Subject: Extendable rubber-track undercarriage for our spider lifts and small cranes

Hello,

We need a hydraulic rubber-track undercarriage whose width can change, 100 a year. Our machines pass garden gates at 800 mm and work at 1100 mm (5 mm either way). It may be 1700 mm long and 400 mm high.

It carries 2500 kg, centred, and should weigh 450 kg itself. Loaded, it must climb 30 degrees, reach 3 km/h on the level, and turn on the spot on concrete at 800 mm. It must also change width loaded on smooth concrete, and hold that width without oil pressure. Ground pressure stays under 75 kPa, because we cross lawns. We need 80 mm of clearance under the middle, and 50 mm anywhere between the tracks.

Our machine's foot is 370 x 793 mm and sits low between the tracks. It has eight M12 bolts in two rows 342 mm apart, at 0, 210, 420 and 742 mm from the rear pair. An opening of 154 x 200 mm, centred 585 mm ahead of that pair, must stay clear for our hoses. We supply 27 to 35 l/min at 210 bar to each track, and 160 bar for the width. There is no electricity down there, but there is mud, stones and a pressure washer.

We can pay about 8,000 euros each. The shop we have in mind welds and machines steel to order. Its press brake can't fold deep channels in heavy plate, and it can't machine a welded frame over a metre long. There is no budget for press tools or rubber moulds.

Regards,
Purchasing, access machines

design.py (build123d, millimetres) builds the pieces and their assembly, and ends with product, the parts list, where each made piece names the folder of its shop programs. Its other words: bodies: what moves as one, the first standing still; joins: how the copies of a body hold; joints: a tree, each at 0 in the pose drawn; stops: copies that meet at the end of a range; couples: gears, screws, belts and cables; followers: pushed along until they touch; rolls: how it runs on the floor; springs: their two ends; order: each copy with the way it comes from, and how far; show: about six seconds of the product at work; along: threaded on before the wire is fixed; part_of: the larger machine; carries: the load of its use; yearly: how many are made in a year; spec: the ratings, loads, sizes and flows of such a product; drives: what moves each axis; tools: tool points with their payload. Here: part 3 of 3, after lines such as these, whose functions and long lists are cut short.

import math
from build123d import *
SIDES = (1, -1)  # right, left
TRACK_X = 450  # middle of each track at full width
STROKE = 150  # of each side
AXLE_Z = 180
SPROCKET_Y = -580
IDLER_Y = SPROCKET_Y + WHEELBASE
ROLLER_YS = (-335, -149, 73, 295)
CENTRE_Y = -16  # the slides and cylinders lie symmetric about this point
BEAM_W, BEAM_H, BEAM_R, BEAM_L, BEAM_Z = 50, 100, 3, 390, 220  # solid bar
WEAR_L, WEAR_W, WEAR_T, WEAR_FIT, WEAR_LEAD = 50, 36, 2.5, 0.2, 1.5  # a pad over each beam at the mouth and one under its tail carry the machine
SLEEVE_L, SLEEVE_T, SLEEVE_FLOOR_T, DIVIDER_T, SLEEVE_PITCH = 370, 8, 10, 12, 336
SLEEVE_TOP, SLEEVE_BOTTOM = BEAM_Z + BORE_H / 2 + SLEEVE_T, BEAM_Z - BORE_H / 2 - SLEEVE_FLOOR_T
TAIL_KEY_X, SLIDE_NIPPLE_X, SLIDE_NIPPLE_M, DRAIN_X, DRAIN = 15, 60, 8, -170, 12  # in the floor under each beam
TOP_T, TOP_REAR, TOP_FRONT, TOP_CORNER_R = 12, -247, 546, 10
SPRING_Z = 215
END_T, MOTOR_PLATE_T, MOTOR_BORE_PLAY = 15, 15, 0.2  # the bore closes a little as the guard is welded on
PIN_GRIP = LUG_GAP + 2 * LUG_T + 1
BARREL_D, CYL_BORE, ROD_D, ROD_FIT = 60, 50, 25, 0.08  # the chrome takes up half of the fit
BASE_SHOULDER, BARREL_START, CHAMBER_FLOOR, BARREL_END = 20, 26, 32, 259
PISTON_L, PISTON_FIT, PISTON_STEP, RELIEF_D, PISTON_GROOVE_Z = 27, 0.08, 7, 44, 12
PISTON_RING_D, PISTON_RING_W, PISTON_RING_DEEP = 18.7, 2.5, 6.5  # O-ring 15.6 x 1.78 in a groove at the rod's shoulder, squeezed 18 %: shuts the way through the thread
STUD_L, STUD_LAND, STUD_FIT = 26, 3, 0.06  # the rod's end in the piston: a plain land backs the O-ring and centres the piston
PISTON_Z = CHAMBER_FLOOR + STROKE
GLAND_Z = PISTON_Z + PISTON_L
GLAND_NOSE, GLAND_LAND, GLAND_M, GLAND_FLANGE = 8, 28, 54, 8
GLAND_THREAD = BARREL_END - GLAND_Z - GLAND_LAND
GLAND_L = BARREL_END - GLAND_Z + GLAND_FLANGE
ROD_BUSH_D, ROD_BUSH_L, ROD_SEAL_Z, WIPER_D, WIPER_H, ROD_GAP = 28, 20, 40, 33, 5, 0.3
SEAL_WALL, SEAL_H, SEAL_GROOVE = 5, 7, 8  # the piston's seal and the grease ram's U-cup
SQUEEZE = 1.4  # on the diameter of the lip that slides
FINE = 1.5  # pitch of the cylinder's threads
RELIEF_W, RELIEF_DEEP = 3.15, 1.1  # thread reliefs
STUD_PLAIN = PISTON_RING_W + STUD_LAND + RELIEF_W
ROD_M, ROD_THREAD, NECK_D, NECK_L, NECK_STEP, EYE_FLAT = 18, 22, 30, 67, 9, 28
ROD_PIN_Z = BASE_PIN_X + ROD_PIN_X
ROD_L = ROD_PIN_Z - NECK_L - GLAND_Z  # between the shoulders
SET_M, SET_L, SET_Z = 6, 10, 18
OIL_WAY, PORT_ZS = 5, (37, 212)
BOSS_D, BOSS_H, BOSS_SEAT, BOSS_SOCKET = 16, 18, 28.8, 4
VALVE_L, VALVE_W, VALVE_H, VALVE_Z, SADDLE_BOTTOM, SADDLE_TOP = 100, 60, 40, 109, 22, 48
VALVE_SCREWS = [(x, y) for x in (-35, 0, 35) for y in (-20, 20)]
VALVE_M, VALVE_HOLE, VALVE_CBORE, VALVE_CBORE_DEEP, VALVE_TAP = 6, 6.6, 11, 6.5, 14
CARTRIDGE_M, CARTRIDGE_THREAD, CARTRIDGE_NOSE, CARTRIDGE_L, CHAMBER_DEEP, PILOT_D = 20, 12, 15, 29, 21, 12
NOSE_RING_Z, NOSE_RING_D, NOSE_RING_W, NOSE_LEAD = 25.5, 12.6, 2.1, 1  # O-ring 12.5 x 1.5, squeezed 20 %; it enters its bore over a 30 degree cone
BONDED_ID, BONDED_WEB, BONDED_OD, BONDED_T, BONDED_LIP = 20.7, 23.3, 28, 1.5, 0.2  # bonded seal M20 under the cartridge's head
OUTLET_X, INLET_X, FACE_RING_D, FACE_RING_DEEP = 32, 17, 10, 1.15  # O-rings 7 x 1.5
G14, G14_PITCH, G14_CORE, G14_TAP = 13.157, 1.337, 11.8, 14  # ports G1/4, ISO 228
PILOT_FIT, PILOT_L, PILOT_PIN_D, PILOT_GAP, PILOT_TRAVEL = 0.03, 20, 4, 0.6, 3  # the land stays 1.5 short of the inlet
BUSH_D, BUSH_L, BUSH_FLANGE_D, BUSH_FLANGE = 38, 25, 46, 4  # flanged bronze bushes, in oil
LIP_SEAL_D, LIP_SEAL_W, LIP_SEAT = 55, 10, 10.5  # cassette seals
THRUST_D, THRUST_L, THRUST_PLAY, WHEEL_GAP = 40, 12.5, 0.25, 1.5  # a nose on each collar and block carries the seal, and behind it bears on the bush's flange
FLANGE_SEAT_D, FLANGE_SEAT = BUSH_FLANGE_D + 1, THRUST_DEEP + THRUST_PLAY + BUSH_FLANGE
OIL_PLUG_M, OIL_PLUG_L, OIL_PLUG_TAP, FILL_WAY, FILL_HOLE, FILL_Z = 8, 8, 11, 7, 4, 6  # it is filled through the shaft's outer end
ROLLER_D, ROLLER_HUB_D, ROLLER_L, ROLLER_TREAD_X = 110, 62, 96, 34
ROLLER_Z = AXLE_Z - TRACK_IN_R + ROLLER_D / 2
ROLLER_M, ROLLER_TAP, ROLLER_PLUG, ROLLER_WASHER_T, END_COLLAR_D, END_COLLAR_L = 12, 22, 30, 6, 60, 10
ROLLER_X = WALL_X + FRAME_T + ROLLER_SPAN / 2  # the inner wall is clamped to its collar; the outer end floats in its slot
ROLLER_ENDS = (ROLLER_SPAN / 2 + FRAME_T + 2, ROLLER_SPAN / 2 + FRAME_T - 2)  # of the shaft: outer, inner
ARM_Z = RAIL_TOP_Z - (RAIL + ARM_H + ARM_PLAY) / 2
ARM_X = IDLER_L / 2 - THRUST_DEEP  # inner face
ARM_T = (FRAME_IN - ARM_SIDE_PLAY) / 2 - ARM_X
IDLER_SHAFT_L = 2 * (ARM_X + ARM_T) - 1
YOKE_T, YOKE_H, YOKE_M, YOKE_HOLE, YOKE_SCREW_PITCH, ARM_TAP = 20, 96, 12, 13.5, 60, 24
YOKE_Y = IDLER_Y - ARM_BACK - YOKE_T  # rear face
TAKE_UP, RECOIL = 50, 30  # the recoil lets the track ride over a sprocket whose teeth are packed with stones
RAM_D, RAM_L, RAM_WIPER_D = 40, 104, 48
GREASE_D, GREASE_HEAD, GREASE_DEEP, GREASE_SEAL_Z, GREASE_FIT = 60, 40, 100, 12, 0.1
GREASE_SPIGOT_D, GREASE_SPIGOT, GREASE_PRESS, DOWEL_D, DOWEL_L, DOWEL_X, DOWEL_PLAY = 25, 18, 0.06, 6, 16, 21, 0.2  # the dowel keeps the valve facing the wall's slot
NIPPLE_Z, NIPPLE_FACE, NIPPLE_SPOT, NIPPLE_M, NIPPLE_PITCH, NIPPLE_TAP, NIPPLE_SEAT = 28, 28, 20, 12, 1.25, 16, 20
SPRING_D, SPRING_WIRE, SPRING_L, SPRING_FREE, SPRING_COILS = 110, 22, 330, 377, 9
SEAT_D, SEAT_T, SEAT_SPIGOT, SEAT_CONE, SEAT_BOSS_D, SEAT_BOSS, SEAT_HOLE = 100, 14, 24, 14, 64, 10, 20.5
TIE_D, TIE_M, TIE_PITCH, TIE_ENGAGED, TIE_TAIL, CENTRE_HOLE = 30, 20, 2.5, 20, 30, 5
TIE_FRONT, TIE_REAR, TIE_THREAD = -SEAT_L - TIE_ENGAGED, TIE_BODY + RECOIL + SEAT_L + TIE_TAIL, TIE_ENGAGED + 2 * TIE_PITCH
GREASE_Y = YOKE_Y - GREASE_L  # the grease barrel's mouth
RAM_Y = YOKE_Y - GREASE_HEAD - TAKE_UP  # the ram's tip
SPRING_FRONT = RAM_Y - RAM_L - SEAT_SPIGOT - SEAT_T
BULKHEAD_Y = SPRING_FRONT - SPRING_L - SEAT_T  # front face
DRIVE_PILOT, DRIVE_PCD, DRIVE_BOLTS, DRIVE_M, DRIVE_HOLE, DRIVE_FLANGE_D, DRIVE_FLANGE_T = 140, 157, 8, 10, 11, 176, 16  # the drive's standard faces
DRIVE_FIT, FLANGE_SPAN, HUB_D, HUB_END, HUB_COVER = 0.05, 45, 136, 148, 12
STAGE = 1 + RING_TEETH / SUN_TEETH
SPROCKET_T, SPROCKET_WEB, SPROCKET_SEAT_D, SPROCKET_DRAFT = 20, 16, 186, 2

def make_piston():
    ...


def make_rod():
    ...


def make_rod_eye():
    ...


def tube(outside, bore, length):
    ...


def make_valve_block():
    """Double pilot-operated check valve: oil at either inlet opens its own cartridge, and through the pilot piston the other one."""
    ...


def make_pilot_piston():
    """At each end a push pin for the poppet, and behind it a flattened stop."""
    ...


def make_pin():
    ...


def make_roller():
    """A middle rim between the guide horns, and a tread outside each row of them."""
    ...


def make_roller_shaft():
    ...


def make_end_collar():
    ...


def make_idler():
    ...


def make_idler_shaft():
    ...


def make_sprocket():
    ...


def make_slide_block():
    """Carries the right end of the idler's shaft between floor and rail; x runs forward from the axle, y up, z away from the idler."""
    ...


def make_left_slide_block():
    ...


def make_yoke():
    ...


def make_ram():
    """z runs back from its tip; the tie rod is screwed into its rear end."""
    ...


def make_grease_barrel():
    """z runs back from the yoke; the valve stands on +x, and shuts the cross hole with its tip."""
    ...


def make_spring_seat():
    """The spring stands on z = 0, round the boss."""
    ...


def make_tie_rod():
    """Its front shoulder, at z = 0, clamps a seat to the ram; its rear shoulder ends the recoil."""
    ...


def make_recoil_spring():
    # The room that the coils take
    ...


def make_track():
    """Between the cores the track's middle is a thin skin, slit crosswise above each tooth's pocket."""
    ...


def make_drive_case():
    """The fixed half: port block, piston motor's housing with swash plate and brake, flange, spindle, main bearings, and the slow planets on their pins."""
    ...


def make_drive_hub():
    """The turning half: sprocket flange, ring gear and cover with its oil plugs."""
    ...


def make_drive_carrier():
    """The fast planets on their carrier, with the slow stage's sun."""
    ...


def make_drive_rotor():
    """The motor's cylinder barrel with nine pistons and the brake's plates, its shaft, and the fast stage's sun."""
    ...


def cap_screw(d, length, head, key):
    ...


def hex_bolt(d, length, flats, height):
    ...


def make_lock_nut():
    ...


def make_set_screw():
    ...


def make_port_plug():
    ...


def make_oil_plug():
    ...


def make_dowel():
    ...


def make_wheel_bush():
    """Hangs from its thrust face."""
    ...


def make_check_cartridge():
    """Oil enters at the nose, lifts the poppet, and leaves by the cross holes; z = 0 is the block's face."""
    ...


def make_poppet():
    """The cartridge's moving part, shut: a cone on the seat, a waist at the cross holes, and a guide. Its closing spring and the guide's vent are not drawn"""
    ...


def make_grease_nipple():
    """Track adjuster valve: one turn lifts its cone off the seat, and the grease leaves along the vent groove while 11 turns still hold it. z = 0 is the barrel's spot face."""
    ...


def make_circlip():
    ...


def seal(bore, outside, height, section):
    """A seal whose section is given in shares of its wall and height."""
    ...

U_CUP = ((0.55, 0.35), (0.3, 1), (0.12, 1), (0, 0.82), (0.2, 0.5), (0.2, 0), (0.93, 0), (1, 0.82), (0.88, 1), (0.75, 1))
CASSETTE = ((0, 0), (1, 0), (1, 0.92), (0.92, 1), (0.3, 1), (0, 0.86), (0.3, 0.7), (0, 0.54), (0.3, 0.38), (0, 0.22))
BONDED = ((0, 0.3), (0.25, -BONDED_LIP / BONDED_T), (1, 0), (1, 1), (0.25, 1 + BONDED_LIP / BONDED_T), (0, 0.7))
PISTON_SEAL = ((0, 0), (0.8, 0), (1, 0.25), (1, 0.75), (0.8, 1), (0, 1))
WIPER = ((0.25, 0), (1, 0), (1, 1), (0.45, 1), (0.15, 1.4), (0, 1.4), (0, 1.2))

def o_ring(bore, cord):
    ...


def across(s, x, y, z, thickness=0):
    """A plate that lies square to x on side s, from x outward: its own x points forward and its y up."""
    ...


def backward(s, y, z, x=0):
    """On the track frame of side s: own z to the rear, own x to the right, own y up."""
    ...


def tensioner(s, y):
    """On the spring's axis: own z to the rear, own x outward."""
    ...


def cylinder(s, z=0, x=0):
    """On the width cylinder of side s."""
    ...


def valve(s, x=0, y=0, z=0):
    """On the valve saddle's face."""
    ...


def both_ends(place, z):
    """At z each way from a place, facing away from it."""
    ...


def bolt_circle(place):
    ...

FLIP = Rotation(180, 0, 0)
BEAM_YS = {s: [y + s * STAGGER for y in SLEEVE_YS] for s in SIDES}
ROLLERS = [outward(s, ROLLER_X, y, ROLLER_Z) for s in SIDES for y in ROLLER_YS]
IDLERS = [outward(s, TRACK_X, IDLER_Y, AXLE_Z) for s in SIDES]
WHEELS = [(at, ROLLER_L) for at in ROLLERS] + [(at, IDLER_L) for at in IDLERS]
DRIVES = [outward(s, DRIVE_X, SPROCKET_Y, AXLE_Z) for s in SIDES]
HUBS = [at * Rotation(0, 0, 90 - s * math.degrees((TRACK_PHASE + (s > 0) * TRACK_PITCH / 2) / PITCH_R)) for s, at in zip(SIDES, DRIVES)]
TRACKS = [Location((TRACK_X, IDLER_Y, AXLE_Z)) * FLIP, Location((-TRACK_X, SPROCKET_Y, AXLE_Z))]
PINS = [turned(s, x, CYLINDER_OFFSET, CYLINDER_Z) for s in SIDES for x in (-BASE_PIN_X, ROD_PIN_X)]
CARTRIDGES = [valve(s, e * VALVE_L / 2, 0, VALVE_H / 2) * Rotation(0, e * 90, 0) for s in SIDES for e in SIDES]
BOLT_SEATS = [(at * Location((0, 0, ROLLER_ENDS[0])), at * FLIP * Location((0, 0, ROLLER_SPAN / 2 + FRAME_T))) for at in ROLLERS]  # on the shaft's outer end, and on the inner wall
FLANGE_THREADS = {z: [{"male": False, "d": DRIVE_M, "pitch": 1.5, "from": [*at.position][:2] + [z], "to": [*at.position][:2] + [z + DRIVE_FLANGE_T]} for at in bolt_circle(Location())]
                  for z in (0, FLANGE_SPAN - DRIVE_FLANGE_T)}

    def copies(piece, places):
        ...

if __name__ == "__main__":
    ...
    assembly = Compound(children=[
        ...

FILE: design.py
        *copies(seal(ROD_D - ROD_FIT, WIPER_D, WIPER_H - 1.5, WIPER), [cylinder(s, GLAND_Z + GLAND_L - WIPER_H) for s in SIDES]),  # Wiper
        *copies(make_piston(), [cylinder(s, PISTON_Z) for s in SIDES]),  # Piston
        *copies(seal(CYL_BORE - 2 * SEAL_WALL, CYL_BORE + SQUEEZE, SEAL_GROOVE, PISTON_SEAL), [cylinder(s, PISTON_Z + PISTON_GROOVE_Z) for s in SIDES]),  # Piston seal
        *copies(o_ring(15.6, 1.78), [cylinder(s, GLAND_Z - PISTON_RING_W / 2) for s in SIDES]),  # Piston O-ring
        *copies(make_rod(), [cylinder(s, GLAND_Z) for s in SIDES]),  # Rod
        *copies(make_rod_eye(), [cylinder(s, ROD_PIN_Z) for s in SIDES]),  # Rod eye
        *copies(make_set_screw(), [cylinder(s, ROD_PIN_Z - NECK_L + SET_Z, ROD_M / 2 + SET_L) * Rotation(0, 90, 0) for s in SIDES]),  # Set screw
        *copies(make_pin(), PINS),  # Pin
        *copies(make_circlip(), [end for at in PINS for end in both_ends(at, PIN_GRIP / 2 + 0.05)]),  # Circlip
        *copies(make_valve_block(), [valve(s) for s in SIDES]),  # Valve block
        *copies(make_pilot_piston(), [valve(s, z=VALVE_H / 2) * Rotation(0, 90, 0) for s in SIDES]),  # Pilot piston
        *copies(make_check_cartridge(), CARTRIDGES),  # Check cartridge
        *copies(make_poppet(), [at * Location((0, 0, -CARTRIDGE_L)) for at in CARTRIDGES]),  # Poppet
        *copies(o_ring(12.5, 1.5), [at * Location((0, 0, -NOSE_RING_Z)) for at in CARTRIDGES]),  # Nose O-ring
        *copies(tube(BONDED_OD, BONDED_WEB, BONDED_T), CARTRIDGES),  # Bonded seal ring
        *copies(seal(BONDED_ID, BONDED_WEB, BONDED_T, BONDED), CARTRIDGES),  # Bonded seal lip
        *copies(make_port_plug(), [valve(s, e * INLET_X, -VALVE_W / 2, VALVE_H / 2) * Rotation(90, 0, 0) for s in SIDES for e in SIDES]),  # Port plug
        *copies(o_ring(7, 1.5), [valve(s, e * OUTLET_X, 0, FACE_RING_DEEP / 2) for s in SIDES for e in SIDES]),  # Face O-ring
        *copies(cap_screw(VALVE_M, 45, 10, 5), [valve(s, x, y, VALVE_H - VALVE_CBORE_DEEP) for s in SIDES for x, y in VALVE_SCREWS]),  # Valve screw

        *copies(make_roller(), ROLLERS),  # Roller
        *copies(make_roller_shaft(), ROLLERS),  # Roller shaft
        *copies(make_end_collar(), [end for at in ROLLERS for end in both_ends(at, ROLLER_L / 2 + WHEEL_GAP)]),  # End collar
        *copies(tube(30, ROLLER_M + 1, ROLLER_WASHER_T), [seat for seats in BOLT_SEATS for seat in seats]),  # Roller washer
        *copies(hex_bolt(ROLLER_M, 25, 18, 7.5), [seat * Location((0, 0, ROLLER_WASHER_T)) for seats in BOLT_SEATS for seat in seats]),  # Roller bolt
        *copies(make_wheel_bush(), [end for at, length in WHEELS for end in both_ends(at, length / 2 - FLANGE_SEAT + BUSH_FLANGE)]),  # Wheel bush
        *copies(seal(THRUST_D, LIP_SEAL_D, LIP_SEAL_W, CASSETTE), [end * FLIP for at, length in WHEELS for end in both_ends(at, length / 2 - LIP_SEAT + LIP_SEAL_W)]),  # Lip seal
        *copies(make_oil_plug(), [at * Location((0, 0, z)) for wheels, z in ((ROLLERS, ROLLER_ENDS[0] - ROLLER_PLUG), (IDLERS, IDLER_SHAFT_L / 2)) for at in wheels]),  # Oil plug

        *copies(make_idler(), IDLERS),  # Idler
        *copies(make_idler_shaft(), IDLERS),  # Idler shaft
        *copies(make_slide_block(), [across(1, s * TRACK_X + ARM_X, IDLER_Y, AXLE_Z) for s in SIDES]),  # Slide block
        *copies(make_left_slide_block(), [across(1, s * TRACK_X - ARM_X, IDLER_Y, AXLE_Z) for s in SIDES]),  # Left slide block
        *copies(make_yoke(), [backward(s, YOKE_Y + YOKE_T, ARM_Z) for s in SIDES]),  # Yoke
        *copies(cap_screw(YOKE_M, 40, 18, 10), [backward(s, YOKE_Y, ARM_Z + u * YOKE_SCREW_PITCH / 2, e * (ARM_X + ARM_T / 2)) for s in SIDES for e in SIDES for u in SIDES]),  # Yoke screw
        *copies(make_ram(), [tensioner(s, RAM_Y) for s in SIDES]),  # Ram

        *copies(make_grease_barrel(), [tensioner(s, YOKE_Y) for s in SIDES]),  # Grease barrel
        *copies(make_dowel(), [tensioner(s, YOKE_Y) * Location((DOWEL_X, 0, -6)) for s in SIDES]),  # Dowel
        *copies(seal(RAM_D - SQUEEZE, RAM_D + 2 * SEAL_WALL, SEAL_H, U_CUP), [tensioner(s, GREASE_Y + GREASE_SEAL_Z) * FLIP for s in SIDES]),  # Ram seal
        *copies(seal(RAM_D - SQUEEZE, RAM_WIPER_D, WIPER_H - 1.5, WIPER), [tensioner(s, GREASE_Y + WIPER_H) for s in SIDES]),  # Ram wiper
        *copies(make_grease_nipple(), [tensioner(s, YOKE_Y - NIPPLE_Z) * Location((NIPPLE_FACE, 0, 0), (0, 90, 0)) for s in SIDES]),  # Grease nipple
        *copies(make_spring_seat(), [end * FLIP for s in SIDES for end in both_ends(tensioner(s, SPRING_FRONT - SPRING_L / 2), SPRING_L / 2)]),  # Spring seat
        *copies(make_recoil_spring(), [tensioner(s, SPRING_FRONT) for s in SIDES]),  # Recoil spring
        *copies(make_tie_rod(), [tensioner(s, SPRING_FRONT - SEAT_BOSS) for s in SIDES]),  # Tie rod
        *copies(make_lock_nut(), [tensioner(s, BULKHEAD_Y - SEAT_SPIGOT) for s in SIDES]),  # Lock nut

        *copies(make_drive_case(), DRIVES),  # Drive case
        *copies(make_drive_hub(), HUBS),  # Drive hub
        *copies(make_drive_carrier(), DRIVES),  # Drive carrier
        *copies(make_drive_rotor(), DRIVES),  # Drive rotor
        *copies(make_sprocket(), [at * Location((0, 0, FLANGE_SPAN + SPROCKET_WEB / 2)) for at in HUBS]),  # Sprocket
        *copies(cap_screw(DRIVE_M, 30, 16, 8), [screw * FLIP for at in DRIVES for screw in bolt_circle(at * Location((0, 0, -MOTOR_PLATE_T)))]),  # Drive screw
        *copies(cap_screw(DRIVE_M, 30, 16, 8), [screw for at in HUBS for screw in bolt_circle(at * Location((0, 0, FLANGE_SPAN + SPROCKET_WEB)))]),  # Sprocket screw
        *copies(make_track(), TRACKS),  # Track
    ])


# ================================================================ product
def of(s, piece, count=1, *picks):
    """The copies of a piece on side s, which has count of them; picks chooses among them, from 0."""
    return [f"{piece}-{(s < 0) * count + k + 1}" for k in picks or range(count)]


def one(s, piece, count=1, pick=0):
    return of(s, piece, count, pick)[0]


def pair(piece, k):
    """The two copies of a piece on wheel or pin number k, from 0."""
    return [f"{piece}-{2 * k + 1}", f"{piece}-{2 * k + 2}"]


def put(names, way=None, travel=60):
    names = [names] if isinstance(names, str) else names
    return {"put": names, "from": list(way), "travel": travel} if way else {"put": names}


def made(folder, material="structural steel S355", finish="gloss black paint", **more):
    return {"folder": folder, "material": material, "finish": finish, **more}


def thread(male, d, pitch, start, end):
    return {"male": male, "d": d, "pitch": pitch, "from": [0, 0, start], "to": [0, 0, end]}


def wheel_steps(s, k, wheel, shaft):
    """Bushes and seals go into wheel number k from both ends, then the shaft goes through. Its seats are sealed with retaining compound."""
    return [put(wheel), *[put(name, (e * s, 0, 0)) for piece in ("Wheel bush", "Lip seal") for name, e in zip(pair(piece, k), SIDES)], put(shaft, (s, 0, 0), 130)]


UP, DOWN, FRONT, REAR = (0, 0, 1), (0, 0, -1), (0, 1, 0), (0, -1, 0)
NAME, END, ROOFS = {1: "right", -1: "left"}, {1: "front", -1: "rear"}, {1: "Front sleeve roof-1", -1: "Rear sleeve roof-1"}
DRIVE = "hydraulic travel drive: two-speed axial piston motor 15 and 9 cm3, 210 bar, with planetary gearbox 41.25:1, spring brake and counterbalance valve"
TRACK = "rubber track 200 x 72 x 45, endless belt with steel cords and forged cores"
CARTRIDGE = "check valve cartridge M20x1.5, 350 bar, 30 l/min, opened by a pilot piston"
BONDED_SEAL = "bonded seal M20, 20.7 x 28 x 1.5, nitrile, 400 bar"
TRAVEL_SPEED = 410  # degrees a second, 3.8 km/h, in the fast range at 27 l/min; the slow range gives the rated torque, and 3 km/h at 35 l/min
WELDED = ("Top plate", "Front sleeve roof", "Rear sleeve roof", "Sleeve floor", "Sleeve divider", "Sleeve wall", "Cheek", "Mouth collar", "Gusset", "Rib", "Base lug", "Frame wall", "Frame roof",
          "Frame floor", "Stringer", "Rung plate", "Bulkhead", "Knee", "Guide rail", "Cross tie", "End tie", "Skid", "Beam pad", "Beam", "Lug pad", "Rod lug", "End plate", "Motor plate", "Guard band", "Guard roof", "Cover tab",
          "Cylinder base", "Valve saddle", "Port boss", "Base pipe", "Rod pipe")

bodies, joins, joints, stops, couples, followers, springs, drives, flows, order = {"centre frame": ["Top plate-1"]}, [], [], [], [], [], [], [], [], []

# Every screw, and the threads of piston, gland and tie rod, go in with threadlocker.
# The centre frame is MAG-welded upside down round gauge mandrels; each divider is plug-welded through its sleeve's floor.
for s in SIDES:
    roof, floor, divider, walls = ROOFS[s], one(s, "Sleeve floor"), one(s, "Sleeve divider"), of(s, "Sleeve wall", 2)
    joins += [[plate, web, "weld"] for plate in (roof, floor) for web in (divider, *walls)] + [["Top plate-1", roof, "weld"], ["Top plate-1", one(s, "Cheek"), "weld"]]
    joins += [[cheek, plate, "weld"] for cheek in ("Cheek-1", "Cheek-2") for plate in (roof, floor, *walls)]
    joins += [[one(s, "Cheek"), piece, "weld"] for piece in of(s, "Mouth collar", 2) + of(s, "Gusset", 2) + of(-s, "Base lug", 2)]
    joins += [[gusset, ROOFS[s * e], "weld"] for gusset, e in zip(of(s, "Gusset", 2), SIDES)] + [[lug, one(s, "Sleeve wall", 2, s > 0), "weld"] for lug in of(s, "Base lug", 2)]
    joins += [[one(s, "Rib"), plate, "weld"] for plate in ("Top plate-1", "Sleeve wall-1")]
    order += [{"group": f"{END[s]} sleeve", "steps": [put(roof), put(divider, DOWN), put(walls, DOWN), put(floor, DOWN)]},
              {"group": f"{NAME[s]} cheek", "steps": [put(one(s, "Cheek")), put(of(s, "Mouth collar", 2), (s, 0, 0)), put(of(-s, "Base lug", 2), (-s, 0, 0))]}]
order += [put("Top plate-1"), put("@front sleeve", DOWN), put("@rear sleeve", DOWN), put(["Rib-1", "Rib-2"], DOWN, 120),
          *[put(f"@{NAME[s]} cheek", (s, 0, 0)) for s in SIDES], *[put(of(s, "Gusset", 2), (-s, 0, 0), 80) for s in SIDES],
          *[put(of(s, "Slide nipple", 2), DOWN) for s in SIDES]]

for s in SIDES:
    side, out, inward, x = NAME[s], (s, 0, 0), (-s, 0, 0), s * TRACK_X
    barrel, end_plate, motor_plate, track = (one(s, piece) for piece in ("Barrel", "End plate", "Motor plate", "Track"))
    first_roller, idler_number, first_pin = (s < 0) * len(ROLLER_YS), 2 * len(ROLLER_YS) + (s < 0), 2 * (s < 0)

    # width cylinder: the base is welded in, then the saddle is welded on along its sides; bosses and pipes are brazed, and the bore is honed last
    saddle, bosses, pipes = one(s, "Valve saddle"), of(s, "Port boss", 2), [one(s, "Base pipe"), one(s, "Rod pipe")]
    joins += [[barrel, piece, "weld"] for piece in (one(s, "Cylinder base"), saddle)]
    # Silver-brazed by torch from rings of filler laid in the joints, which need no way in behind the bosses
    joins += [[pipe, piece, "solder"] for pipe, boss in zip(pipes, bosses) for piece in (saddle, boss)] + [[barrel, boss, "solder"] for boss in bosses]
    joins += [[f"Pin-{k + 1}", clip, "snap"] for k in (first_pin, first_pin + 1) for clip in pair("Circlip", k)]  # spread with pliers
    joins += [[one(s, "Gland"), one(s, piece), "press"] for piece in ("Rod bush", "Wiper")]

    # lock valve: oil at one inlet drives the pilot piston to its stop, and lifts the far poppet
    pilot, valve_at, cartridge_steps = one(s, "Pilot piston"), list(valve(s, z=VALVE_H / 2).position), []
    bodies[f"{side} pilot"] = [pilot]
    joints.append({"name": f"{side} pilot", "type": "slide", "on": "centre frame", "moves": f"{side} pilot", "at": valve_at, "axis": list(out), "range": [-PILOT_TRAVEL, PILOT_TRAVEL], "holds_by": "load"})
    for k, (e, end) in enumerate(zip(SIDES, ("rod", "base"))):
        cartridge, poppet, nose_ring, ring, lip = (one(s, piece, 2, k) for piece in ("Check cartridge", "Poppet", "Nose O-ring", "Bonded seal ring", "Bonded seal lip"))
        joint, way = f"{side} {end} poppet", (e * s, 0, 0)
        bodies[joint] = [poppet]
        joints.append({"name": joint, "type": "slide", "on": "centre frame", "moves": joint, "at": valve_at, "axis": list(way), "range": [0, PILOT_TRAVEL]})
        followers.append({"joint": joint, "between": [poppet, pilot], "toward": -1})
        flows.append({"of": "oil", "bar": 160, "in": list(valve(s, e * INLET_X, G14_TAP + 2 - VALVE_W / 2, VALVE_H / 2).position), "out": list(cylinder(s, PORT_ZS[e > 0], BOSS_SEAT).position),
                      "open": {f"{side} pilot": e * PILOT_TRAVEL, joint: PILOT_TRAVEL - PILOT_GAP}, "shut": {f"{side} pilot": 0, joint: 0}, "bore": 3})
        stops.append({"joint": f"{side} pilot", "at": e * PILOT_TRAVEL, "between": [pilot, cartridge]})
        order.append({"group": f"{side} {end} cartridge", "steps": [put([cartridge, poppet]), put([ring, lip], (-e * s, 0, 0)), put(nose_ring, (-e * s, 0, 0))]})
        cartridge_steps.append(put(f"@{side} {end} cartridge", way))
    order += [
        {"group": f"{side} pipework", "steps": [put(saddle), put(pipes[0], inward), put(pipes[1], out), put(bosses[0], inward), put(bosses[1], out)]},
        {"group": f"{side} gland", "steps": [put(one(s, "Gland")), put(one(s, "Rod bush"), inward), put(one(s, "Rod seal"), out), put(one(s, "Wiper"), out), put(one(s, "Gland O-ring"), inward)]},
        {"group": f"{side} rod", "steps": [put(one(s, "Rod")), put(one(s, "Piston O-ring"), inward)]},
        {"group": f"{side} piston", "steps": [put(one(s, "Piston")), put(one(s, "Piston seal"), inward), put(f"@{side} rod", out)]},
        {"group": f"{side} cylinder", "steps": [put(barrel), put(one(s, "Cylinder base"), inward), put(f"@{side} pipework", UP), put(f"@{side} piston", out, 100),
                                                put(f"@{side} gland", out, 260), put(one(s, "Rod eye"), out), put(one(s, "Set screw"), UP)]},
        {"group": f"{side} valve", "steps": [put(one(s, "Valve block")), put(pilot, out, 90), *cartridge_steps,
                                             put(of(s, "Port plug", 2), (0, -s, 0)), put(of(s, "Face O-ring", 2), DOWN)]},
        put(f"@{side} cylinder", out, 420), put(one(s, "Pin", 2, 0), DOWN, 80), {"put": pair("Circlip", first_pin)[:1], "path": [[0, 0, 10], [0, -s * 50, 0], [s * 40, 0, 0], [0, 0, 90]]}, put(pair("Circlip", first_pin)[1], DOWN, 100),
        put(f"@{side} valve", UP), put(of(s, "Valve screw", 6), UP)]

    # track frame: MAG-welded in a jig that holds the beams parallel
    pads, beams, tabs, band, guard_roof = of(s, "Beam pad", 2), of(s, "Beam", 2), of(s, "Cover tab", 3), one(s, "Guard band"), one(s, "Guard roof")
    walls, stringers, rungs, knees, bulkheads = (of(s, piece, 2) for piece in ("Frame wall", "Stringer", "Rung plate", "Knee", "Bulkhead"))
    rails, doublers = of(s, "Guide rail", 4, 0, 1), of(s, "Guide rail", 4, 2, 3)
    roof, floor, cross_tie, end_tie, on_inner = one(s, "Frame roof"), one(s, "Frame floor"), one(s, "Cross tie"), one(s, "End tie"), [*pads, one(s, "Lug pad")]
    between = [roof, floor, *bulkheads]
    joins += [[wall, piece, "weld"] for wall, rail, doubler in zip(walls, rails, doublers) for piece in (rail, doubler, *between, end_plate)] + [[walls[1], piece, "weld"] for piece in on_inner]
    joins += [[roof, piece, "weld"] for piece in (*bulkheads, *rails, end_plate, one(s, "Skid"))] + [[floor, piece, "weld"] for piece in (*doublers, cross_tie, end_plate)]
    joins += [[cross_tie, doubler, "weld"] for doubler in doublers] + [[end_tie, piece, "weld"] for piece in (*walls, floor, end_plate)]
    joins += [[stringer, piece, "weld"] for stringer, wall in zip(stringers, walls) for piece in (wall, floor, *bulkheads)] + [[rung, piece, "weld"] for rung in rungs for piece in (floor, *stringers)]
    joins += [[beam, pad, "weld"] for beam, pad in zip(beams, pads)]
    joins += [[one(s, "Lug pad"), piece, "weld"] for piece in of(s, "Rod lug", 2)] + [[end_plate, motor_plate, "weld"]]
    joins += [[plate, piece, "weld"] for plate in (end_plate, motor_plate) for piece in (band, guard_roof, *knees)] + [[tab, piece, "weld"] for tab, piece in zip(tabs, (band, guard_roof, band))]
    order += [{"group": f"{side} {name} wall", "steps": [put(wall), put(rail, way)]} for name, wall, rail, way in zip(("outer", "inner"), walls, rails, (inward, out))]
    steps = [put(floor), put(stringers, UP), put(rungs, UP), put(f"@{side} outer wall", out), put(f"@{side} inner wall", inward), put(bulkheads, UP, 140), put(roof, UP), put(one(s, "Skid"), UP),
             put(doublers, DOWN), put(cross_tie, DOWN), put(end_tie, DOWN),
             put(on_inner, inward), put(of(s, "Rod lug", 2), inward), put(beams, inward),
             put(end_plate, REAR), put(motor_plate, REAR), put(knees, out, 130), put([band, guard_roof], inward), put(tabs, inward)]

    # rollers: each is filled with gear oil and plugged on the bench, then lifted into its slots
    on_frame = []
    for k, y in enumerate(ROLLER_YS, first_roller):
        roller, shaft, collars, joint = f"Roller-{k + 1}", f"Roller shaft-{k + 1}", pair("End collar", k), f"{side} roller {k - first_roller + 1}"
        bodies[joint] = [roller, *pair("Wheel bush", k), *pair("Lip seal", k)]
        on_frame += [shaft, *collars, f"Oil plug-{k + 1}", *pair("Roller washer", k), *pair("Roller bolt", k)]
        joins += [[roller, piece, "press"] for piece in bodies[joint][1:]] + [[shaft, collar, "press"] for collar in collars]
        joints.append({"name": joint, "type": "hinge", "on": f"{side} frame", "moves": joint, "at": [s * ROLLER_X, y, ROLLER_Z], "axis": [-1, 0, 0]})
        couples.append({"follows": joint, "drive": f"{side} idler", "between": [roller, one(s, "Idler")], "belt": track})
        order.append({"group": joint, "steps": [*wheel_steps(s, k, roller, shaft), put(collars[0], out), put(collars[1], inward), put(f"Oil plug-{k + 1}", out)]})
        steps += [put(f"@{joint}", DOWN, 120), *[put(name, (e * s, 0, 0)) for piece in ("Roller washer", "Roller bolt") for name, e in zip(pair(piece, k), SIDES)]]

    # idler, grease cylinder and recoil spring go into the greased nose as one; the tie rod is tightened to 350 N m, and the spring is closed to its length in a press before its nut goes on
    idler, idler_shaft, yoke, grease, ram, tie, nut = (one(s, piece) for piece in ("Idler", "Idler shaft", "Yoke", "Grease barrel", "Ram", "Tie rod", "Lock nut"))
    blocks, oil_plug = [one(s, "Slide block"), one(s, "Left slide block")], f"Oil plug-{idler_number + 1}"
    rear_seat, front_seat = of(s, "Spring seat", 2)
    bodies[f"{side} idler"] = [idler, *pair("Wheel bush", idler_number), *pair("Lip seal", idler_number)]
    bodies[f"{side} fork"] = [yoke, idler_shaft, oil_plug, *blocks, *of(s, "Yoke screw", 4), grease, *(one(s, piece) for piece in ("Dowel", "Ram seal", "Ram wiper", "Grease nipple"))]
    bodies[f"{side} ram"] = [ram, front_seat, tie, nut]
    joins += [[idler, piece, "press"] for piece in bodies[f"{side} idler"][1:]] + [[idler_shaft, block, "press"] for block in blocks]
    joins += [[grease, piece, "press"] for piece in (yoke, one(s, "Dowel"), one(s, "Ram wiper"))]
    order += [
        {"group": f"{side} grease cylinder", "steps": [put(grease), put(one(s, "Dowel"), FRONT), put(yoke, FRONT), put(one(s, "Ram seal"), REAR), put(one(s, "Ram wiper"), REAR), put(one(s, "Grease nipple"), out)]},
        {"group": f"{side} spring pack", "steps": [put(ram), put(front_seat, REAR), put(tie, REAR, 90), put(one(s, "Recoil spring"), REAR, 420), put(rear_seat, REAR, 100), put(nut, REAR)]},
        {"group": f"{side} idler unit", "steps": [*wheel_steps(s, idler_number, idler, idler_shaft), *[put(block, (e, 0, 0)) for block, e in zip(blocks, SIDES)], put(oil_plug, out),
                                                  put(f"@{side} grease cylinder", REAR), put(of(s, "Yoke screw", 4), REAR), put(f"@{side} spring pack", REAR)]}]
    # The grease that its valve traps holds the tension. The range ends at a new track; the ram has 15 mm more for a stretched one
    joints += [
        {"name": f"{side} recoil", "type": "slide", "on": f"{side} frame", "moves": f"{side} ram", "at": [x, SPRING_FRONT, SPRING_Z], "axis": [0, 1, 0], "range": [-RECOIL, 0]},
        {"name": f"{side} tension", "type": "slide", "on": f"{side} ram", "moves": f"{side} fork", "at": [x, GREASE_Y, SPRING_Z], "axis": [0, 1, 0], "range": [-TAKE_UP, 0], "holds_by": "load"},
        {"name": f"{side} idler", "type": "hinge", "on": f"{side} fork", "moves": f"{side} idler", "at": [x, IDLER_Y, AXLE_Z], "axis": [-1, 0, 0]}]
    stops += [{"joint": f"{side} recoil", "at": 0, "between": [nut, rear_seat]}, {"joint": f"{side} recoil", "at": -RECOIL, "between": [tie, rear_seat]},
              {"joint": f"{side} tension", "at": -TAKE_UP, "between": [ram, grease]}, {"joint": f"{side} tension", "at": 0, "between": [idler, track]}]
    springs.append({"copy": one(s, "Recoil spring"), "from": [f"{side} ram", [x, SPRING_FRONT, SPRING_Z]], "to": [f"{side} frame", [x, SPRING_FRONT - SPRING_L, SPRING_Z]]})
    couples.append({"follows": f"{side} idler", "drive": f"{side} sprocket", "between": [idler, one(s, "Sprocket")], "belt": track})

    # travel drive
    case, hub, carrier, rotor = (one(s, f"Drive {part}") for part in ("case", "hub", "carrier", "rotor"))
    bodies[f"{side} sprocket"], bodies[f"{side} carrier"], bodies[f"{side} rotor"] = [one(s, "Sprocket"), hub, *of(s, "Sprocket screw", DRIVE_BOLTS)], [carrier], [rotor]
    joints += [{"name": f"{side} {part}", "type": "hinge", "on": f"{side} frame", "moves": f"{side} {part}", "at": [x, SPROCKET_Y, AXLE_Z], "axis": [-1, 0, 0]} for part in ("sprocket", "carrier", "rotor")]
    couples += [{"follows": f"{side} carrier", "drive": f"{side} sprocket", "ratio": 1 - STAGE, "between": [carrier, hub], "unit": True},
                {"follows": f"{side} rotor", "drive": f"{side} sprocket", "ratio": 1 - STAGE**2, "between": [rotor, hub], "unit": True}]
    steps += [put(f"@{side} idler unit", FRONT, 940), put([case, hub, carrier, rotor], out, 120), put(of(s, "Drive screw", DRIVE_BOLTS), inward, 120),
              put(one(s, "Sprocket"), out, 130), put(of(s, "Sprocket screw", DRIVE_BOLTS), out), put(one(s, "Motor cover"), inward), put(of(s, "Cover bolt", 3), inward)]

    # width slide
    bodies[f"{side} frame"] = [*walls, *between, *on_inner, *stringers, *rungs, *rails, *doublers, cross_tie, end_tie, *knees, one(s, "Skid"), end_plate, *beams, *of(s, "Rod lug", 2), motor_plate, band, guard_roof, *tabs, one(s, "Motor cover"), *of(s, "Cover bolt", 3), *on_frame,
                               rear_seat, one(s, "Recoil spring"), case, *of(s, "Drive screw", DRIVE_BOLTS), track, one(s, "Pin", 2, 1), *pair("Circlip", first_pin + 1),
                               *(one(s, piece) for piece in ("Rod", "Rod eye", "Set screw", "Piston", "Piston seal", "Piston O-ring"))]
    joints.insert(0, {"name": f"{side} width", "type": "slide", "on": "centre frame", "moves": f"{side} frame", "at": [0, BEAM_YS[s][0], BEAM_Z], "axis": list(out), "range": [-STROKE, 0]})
    stops += [{"joint": f"{side} width", "at": at, "between": [one(s, "Piston"), one(s, piece)]} for at, piece in ((0, "Gland"), (-STROKE, "Cylinder base"))]
    # The cylinder's rated and peak are its pull and its push at 160 bar, and its brake is the double check valve
    drives += [{"joint": f"{side} width", "by": [barrel, one(s, "Piston")], "rated": 23500, "peak": 31400, "speed": 30, "brake": True},
               {"joint": f"{side} sprocket", "by": [case, hub], "rated": 1750, "peak": 2080, "speed": TRAVEL_SPEED, "brake": True}]  # at 210 and 250 bar
    # The counter pads are pressed home with a wedge. The wear pads are stuck in their places with grease, until the beams shut them in.
    joins += [[pad, plate, "press"] for pad, plate in zip(of(s, "Counter pad", 4), (*[ROOFS[e] for e in SIDES], *[one(e, "Sleeve floor") for e in SIDES]))]
    order += [{"put": of(s, "Counter pad", 4, 0, 1), "path": [[0, 0, -10], [s * SLEEVE_L, 0, 0]]}, {"put": of(s, "Counter pad", 4, 2, 3), "path": [[0, 0, 10], [s * 2 * WEAR_L, 0, 0]]},
              {"put": of(s, "Wear pad", 4, 0, 1), "path": [[0, 0, 10], [s * SLEEVE_L, 0, 0]]}, {"put": of(s, "Wear pad", 4, 2, 3), "path": [[0, 0, -10], [s * 2 * WEAR_L, 0, 0]]},
              {"group": f"{side} side", "steps": steps}, put(f"@{side} side", out, 260), put(one(s, "Pin", 2, 1), UP, 80),
              put(pair("Circlip", first_pin + 1)[0], UP, 10), put(pair("Circlip", first_pin + 1)[1], DOWN, 10),
              {"put": [track], "in_place": "wound"}]  # an endless belt, hung on the sprocket and levered over the drawn-back idler

# Supply: oil only, from the host's pump and spool valves. There is no wire, sensor or board, and every port is plugged as delivered.
#   travel, each side: A and B G3/8, 35 l/min at 210 bar (250 at the relief), through the counterbalance valve, which also lifts the spring brake; drain and pilot G1/4
#   width, each side: two G1/4 ports, 3.5 l/min at 160 bar, through the double check valve that locks the cylinder; then saddle, pipes and port bosses
#   tension, each side: a grease gun on the valve behind the wall's front slot
#   slides: a grease gun on the nipple under each beam, and a brush on its top at full width; rollers and idlers: gear oil, through the plug in each shaft's outer end
# The host's travel hoses start from elbows on the drive's ports, leave inward through the cover's notch, and loop up to the host behind the centre frame,
# where 300 mm stay free between the guards at the narrowest width. Its width hoses come down through the open bay to the valve blocks, which stand still.
product = {
    "name": "Extendable rubber-track undercarriage",
    "yearly": 100,
    "pieces": {
        **{name: made(name.lower().replace(" ", "_")) for name in (*WELDED, "Motor cover", "Yoke")},
        "Barrel": made("barrel", threads=[thread(False, GLAND_M, FINE, BARREL_END, BARREL_END - GLAND_THREAD + 4)]),
        "Gland": made("gland", "steel C45", threads=[thread(True, GLAND_M, FINE, GLAND_LAND + 6, GLAND_L - GLAND_FLANGE - RELIEF_W)]),
        "Piston": made("piston", "ductile iron", "cast iron", threads=[thread(False, ROD_M, FINE, 0, PISTON_L - PISTON_RING_DEEP)]),
        "Rod": made("rod", "steel C45", "chrome", threads=[thread(True, ROD_M, FINE, -STUD_L, -STUD_PLAIN), thread(True, ROD_M, FINE, ROD_L + ROD_THREAD, ROD_L + RELIEF_W)]),
        "Rod eye": made("rod_eye", "steel C45", threads=[thread(False, ROD_M, FINE, -NECK_L, ROD_THREAD + 3 - NECK_L)]),
        "Pin": made("pin", "alloy steel 42CrMo4", "blackened steel"),
        "Valve block": made("valve_block", "steel C45"),
        "Pilot piston": made("pilot_piston", "alloy steel 42CrMo4", "steel"),
        "Roller": made("roller", "steel C45"),
        "Roller shaft": made("roller_shaft", "alloy steel 42CrMo4", "steel"),
        "End collar": made("end_collar", "ductile iron"),
        "Idler": made("idler", "alloy steel 42CrMo4"),
        "Idler shaft": made("idler_shaft", "alloy steel 42CrMo4", "steel"),
        "Slide block": made("slide_block", "steel C45"),
        "Left slide block": made("left_slide_block", "steel C45"),
        "Wear pad": made("wear_pad", "acetal (POM)", "black plastic"),
        "Counter pad": made("counter_pad", "acetal (POM)", "black plastic"),
        "Ram": made("ram", "steel C45", "chrome", threads=[thread(False, TIE_M, TIE_PITCH, RAM_L, RAM_L - TIE_ENGAGED - 3)]),
        "Grease barrel": made("grease_barrel", "steel C45"),
        "Spring seat": made("spring_seat", "steel C45"),
        "Tie rod": made("tie_rod", "alloy steel 42CrMo4", "zinc steel", threads=[thread(True, TIE_M, TIE_PITCH, TIE_FRONT, TIE_FRONT + TIE_THREAD), thread(True, TIE_M, TIE_PITCH, TIE_REAR, TIE_REAR - TIE_TAIL - 2 * TIE_PITCH)]),
        "Recoil spring": made("recoil_spring", "spring steel"),
        "Sprocket": made("sprocket", "alloy steel 42CrMo4"),
        "Track": {"bought": TRACK, "material": "rubber NR", "finish": "#4b4d55 rubber", "grams": 49500},
        "Drive case": {"bought": DRIVE, "material": "ductile iron", "finish": "gloss black paint", "grams": 12500, "threads": FLANGE_THREADS[0]},
        "Drive hub": {"bought": DRIVE, "material": "ductile iron", "finish": "gloss black paint", "grams": 5000, "threads": FLANGE_THREADS[FLANGE_SPAN - DRIVE_FLANGE_T]},
        "Drive carrier": {"bought": DRIVE, "material": "case-hardening steel 16MnCr5", "finish": "steel", "grams": 1100},
        "Drive rotor": {"bought": DRIVE, "material": "case-hardening steel 16MnCr5", "finish": "steel", "grams": 1500},
        "Check cartridge": {"bought": CARTRIDGE, "material": "steel", "finish": "gloss black paint", "grams": 72, "threads": [thread(True, CARTRIDGE_M, FINE, 0, -CARTRIDGE_THREAD)]},
        "Poppet": {"bought": CARTRIDGE, "material": "bearing steel 100Cr6", "finish": "steel", "grams": 5.1},
        "Bonded seal ring": {"bought": BONDED_SEAL, "material": "zinc steel", "finish": "zinc steel", "grams": 2.2},
        "Bonded seal lip": {"bought": BONDED_SEAL, "material": "rubber NBR", "finish": "black rubber", "grams": 0.17},
        "Port plug": {"bought": "screw plug DIN908 G1/4, steel, hexagon socket 6", "material": "mild steel S235", "finish": "blackened steel", "grams": 16.1, "threads": [thread(True, G14, G14_PITCH, -2, -12)]},
        "Oil plug": {"bought": "taper screw plug DIN906 M8x1, steel, hexagon socket 4", "material": "mild steel S235", "finish": "blackened steel", "grams": 2.5,
                     "threads": [thread(True, OIL_PLUG_M, 1, 0, -OIL_PLUG_L)]},  # drawn without its taper
        "Grease nipple": {"bought": "track adjuster grease valve M12x1.25, 400 bar, with cone seat and vent groove", "material": "zinc steel", "finish": "zinc steel", "grams": 27,
                          "threads": [thread(True, NIPPLE_M, NIPPLE_PITCH, 1 - NIPPLE_TAP, 0)]},
        "Slide nipple": {"bought": "grease nipple M8x1, DIN 71412 A, straight", "material": "zinc steel", "finish": "zinc steel", "grams": 4.4, "threads": [thread(True, SLIDE_NIPPLE_M, 1, -5.5, 0)]},
        "Wheel bush": {"bought": "flanged bronze bush 30 x 38 x 25, flange 46 x 4, with oil grooves", "material": "phosphor bronze", "finish": "bronze", "grams": 110},
        "Rod bush": {"bought": "wrapped composite bush 25 x 28 x 20", "material": "mild steel strip with sintered bronze and PTFE lining", "finish": "tin-plated steel", "grams": 18.7},
        "Lip seal": {"bought": "cassette seal 40 x 55 x 10, metal-cased, with oil lip and mud lips, nbr", "material": "rubber NBR", "finish": "black rubber", "grams": 28},
        "Rod seal": {"bought": "hydraulic rod seal 25 x 33 x 5, polyurethane u-cup, 400 bar", "material": "TPU", "finish": "blue", "grams": 1.8},
        "Ram seal": {"bought": "hydraulic rod seal 40 x 50 x 7, polyurethane u-cup, 400 bar", "material": "TPU", "finish": "blue", "grams": 4.8},
        "Ram wiper": {"bought": "rod wiper seal 40 x 48 x 5, metal-cased, nbr", "material": "rubber NBR", "finish": "black rubber", "grams": 6},
        "Piston seal": {"bought": "hydraulic piston seal 50 x 40 x 8, double-acting, nbr, 400 bar", "material": "rubber NBR", "finish": "black rubber", "grams": 6},
        "Wiper": {"bought": "rod wiper seal 25 x 33 x 5, metal-cased, nbr", "material": "rubber NBR", "finish": "black rubber", "grams": 4},
        "Gland O-ring": {"bought": "ORING 44.6x3", "material": "rubber NBR"},
        "Piston O-ring": {"bought": "ORING 15.6x1.78", "material": "rubber NBR"},
        "Nose O-ring": {"bought": "ORING 12.5x1.5", "material": "rubber NBR"},
        "Face O-ring": {"bought": "ORING 7x1.5", "material": "rubber NBR"},
        "Circlip": {"bought": "shaft circlip DIN 471 20 x 1.2, groove 19 x 1.3", "material": "spring steel", "finish": "blackened spring steel", "grams": 1.3},
        "Lock nut": {"bought": "ISO7040 M20"},
        "Dowel": {"bought": "ISO2338 6x16"},
        "Set screw": {"bought": "ISO4026 M6x10", "finish": "blackened steel"},
        "Valve screw": {"bought": "ISO4762 M6x45", "finish": "blackened steel"},
        "Yoke screw": {"bought": "ISO4762 M12x40", "finish": "blackened steel"},
        "Drive screw": {"bought": "ISO4762 M10x30", "finish": "blackened steel"},
        "Sprocket screw": {"bought": "ISO4762 M10x30", "finish": "blackened steel"},
        "Roller bolt": {"bought": "ISO4017 M12x25", "finish": "blackened steel"},
        "Roller washer": {"bought": "heavy washer DIN 7349 M12, 13 x 30 x 6", "material": "mild steel S235", "finish": "blackened steel", "grams": 27},
        "Cover bolt": {"bought": "ISO4017 M8x12", "finish": "blackened steel"},
    },
    "bodies": bodies, "joins": joins, "joints": joints, "stops": stops, "couples": couples, "followers": followers, "springs": springs, "drives": drives, "order": order,
    "tools": [{"on": "Top plate-1", "at": [0, CENTRE_Y, SLEEVE_TOP + TOP_T], "payload_kg": 2500}],
    "carries": [{"on": ["Top plate-1"], "newtons": 24500}],
    "rolls": {"along": [0, 1, 0], "wheels": [["right sprocket", "Sprocket-1"], ["left sprocket", "Sprocket-2"]], "driven_by": "right sprocket"},
    "show": [{"move": {"right width": -STROKE, "left width": -STROKE}, "seconds": 1.5},
             {"move": {"right sprocket": 270, "left sprocket": 270}, "seconds": 1.5},
             {"move": {"right width": 0, "left width": 0}, "seconds": 1.5},
             {"move": {"right sprocket": 0, "left sprocket": 0}, "seconds": 1.5}],
    "part_of": "spider lift or small crawler crane",
    "spec": {"size": [1100, 1500, 360], "grams": 555000, "mates": [["Valve block-1", "G1/4"], ["Valve block-2", "G1/4"], ["Top plate-1", "M12"]],
             "loads": [{"in": one(s, barrel), "bar": bar} for s in SIDES for barrel, bar in (("Barrel", 160), ("Grease barrel", 285))], "flows": flows},
}
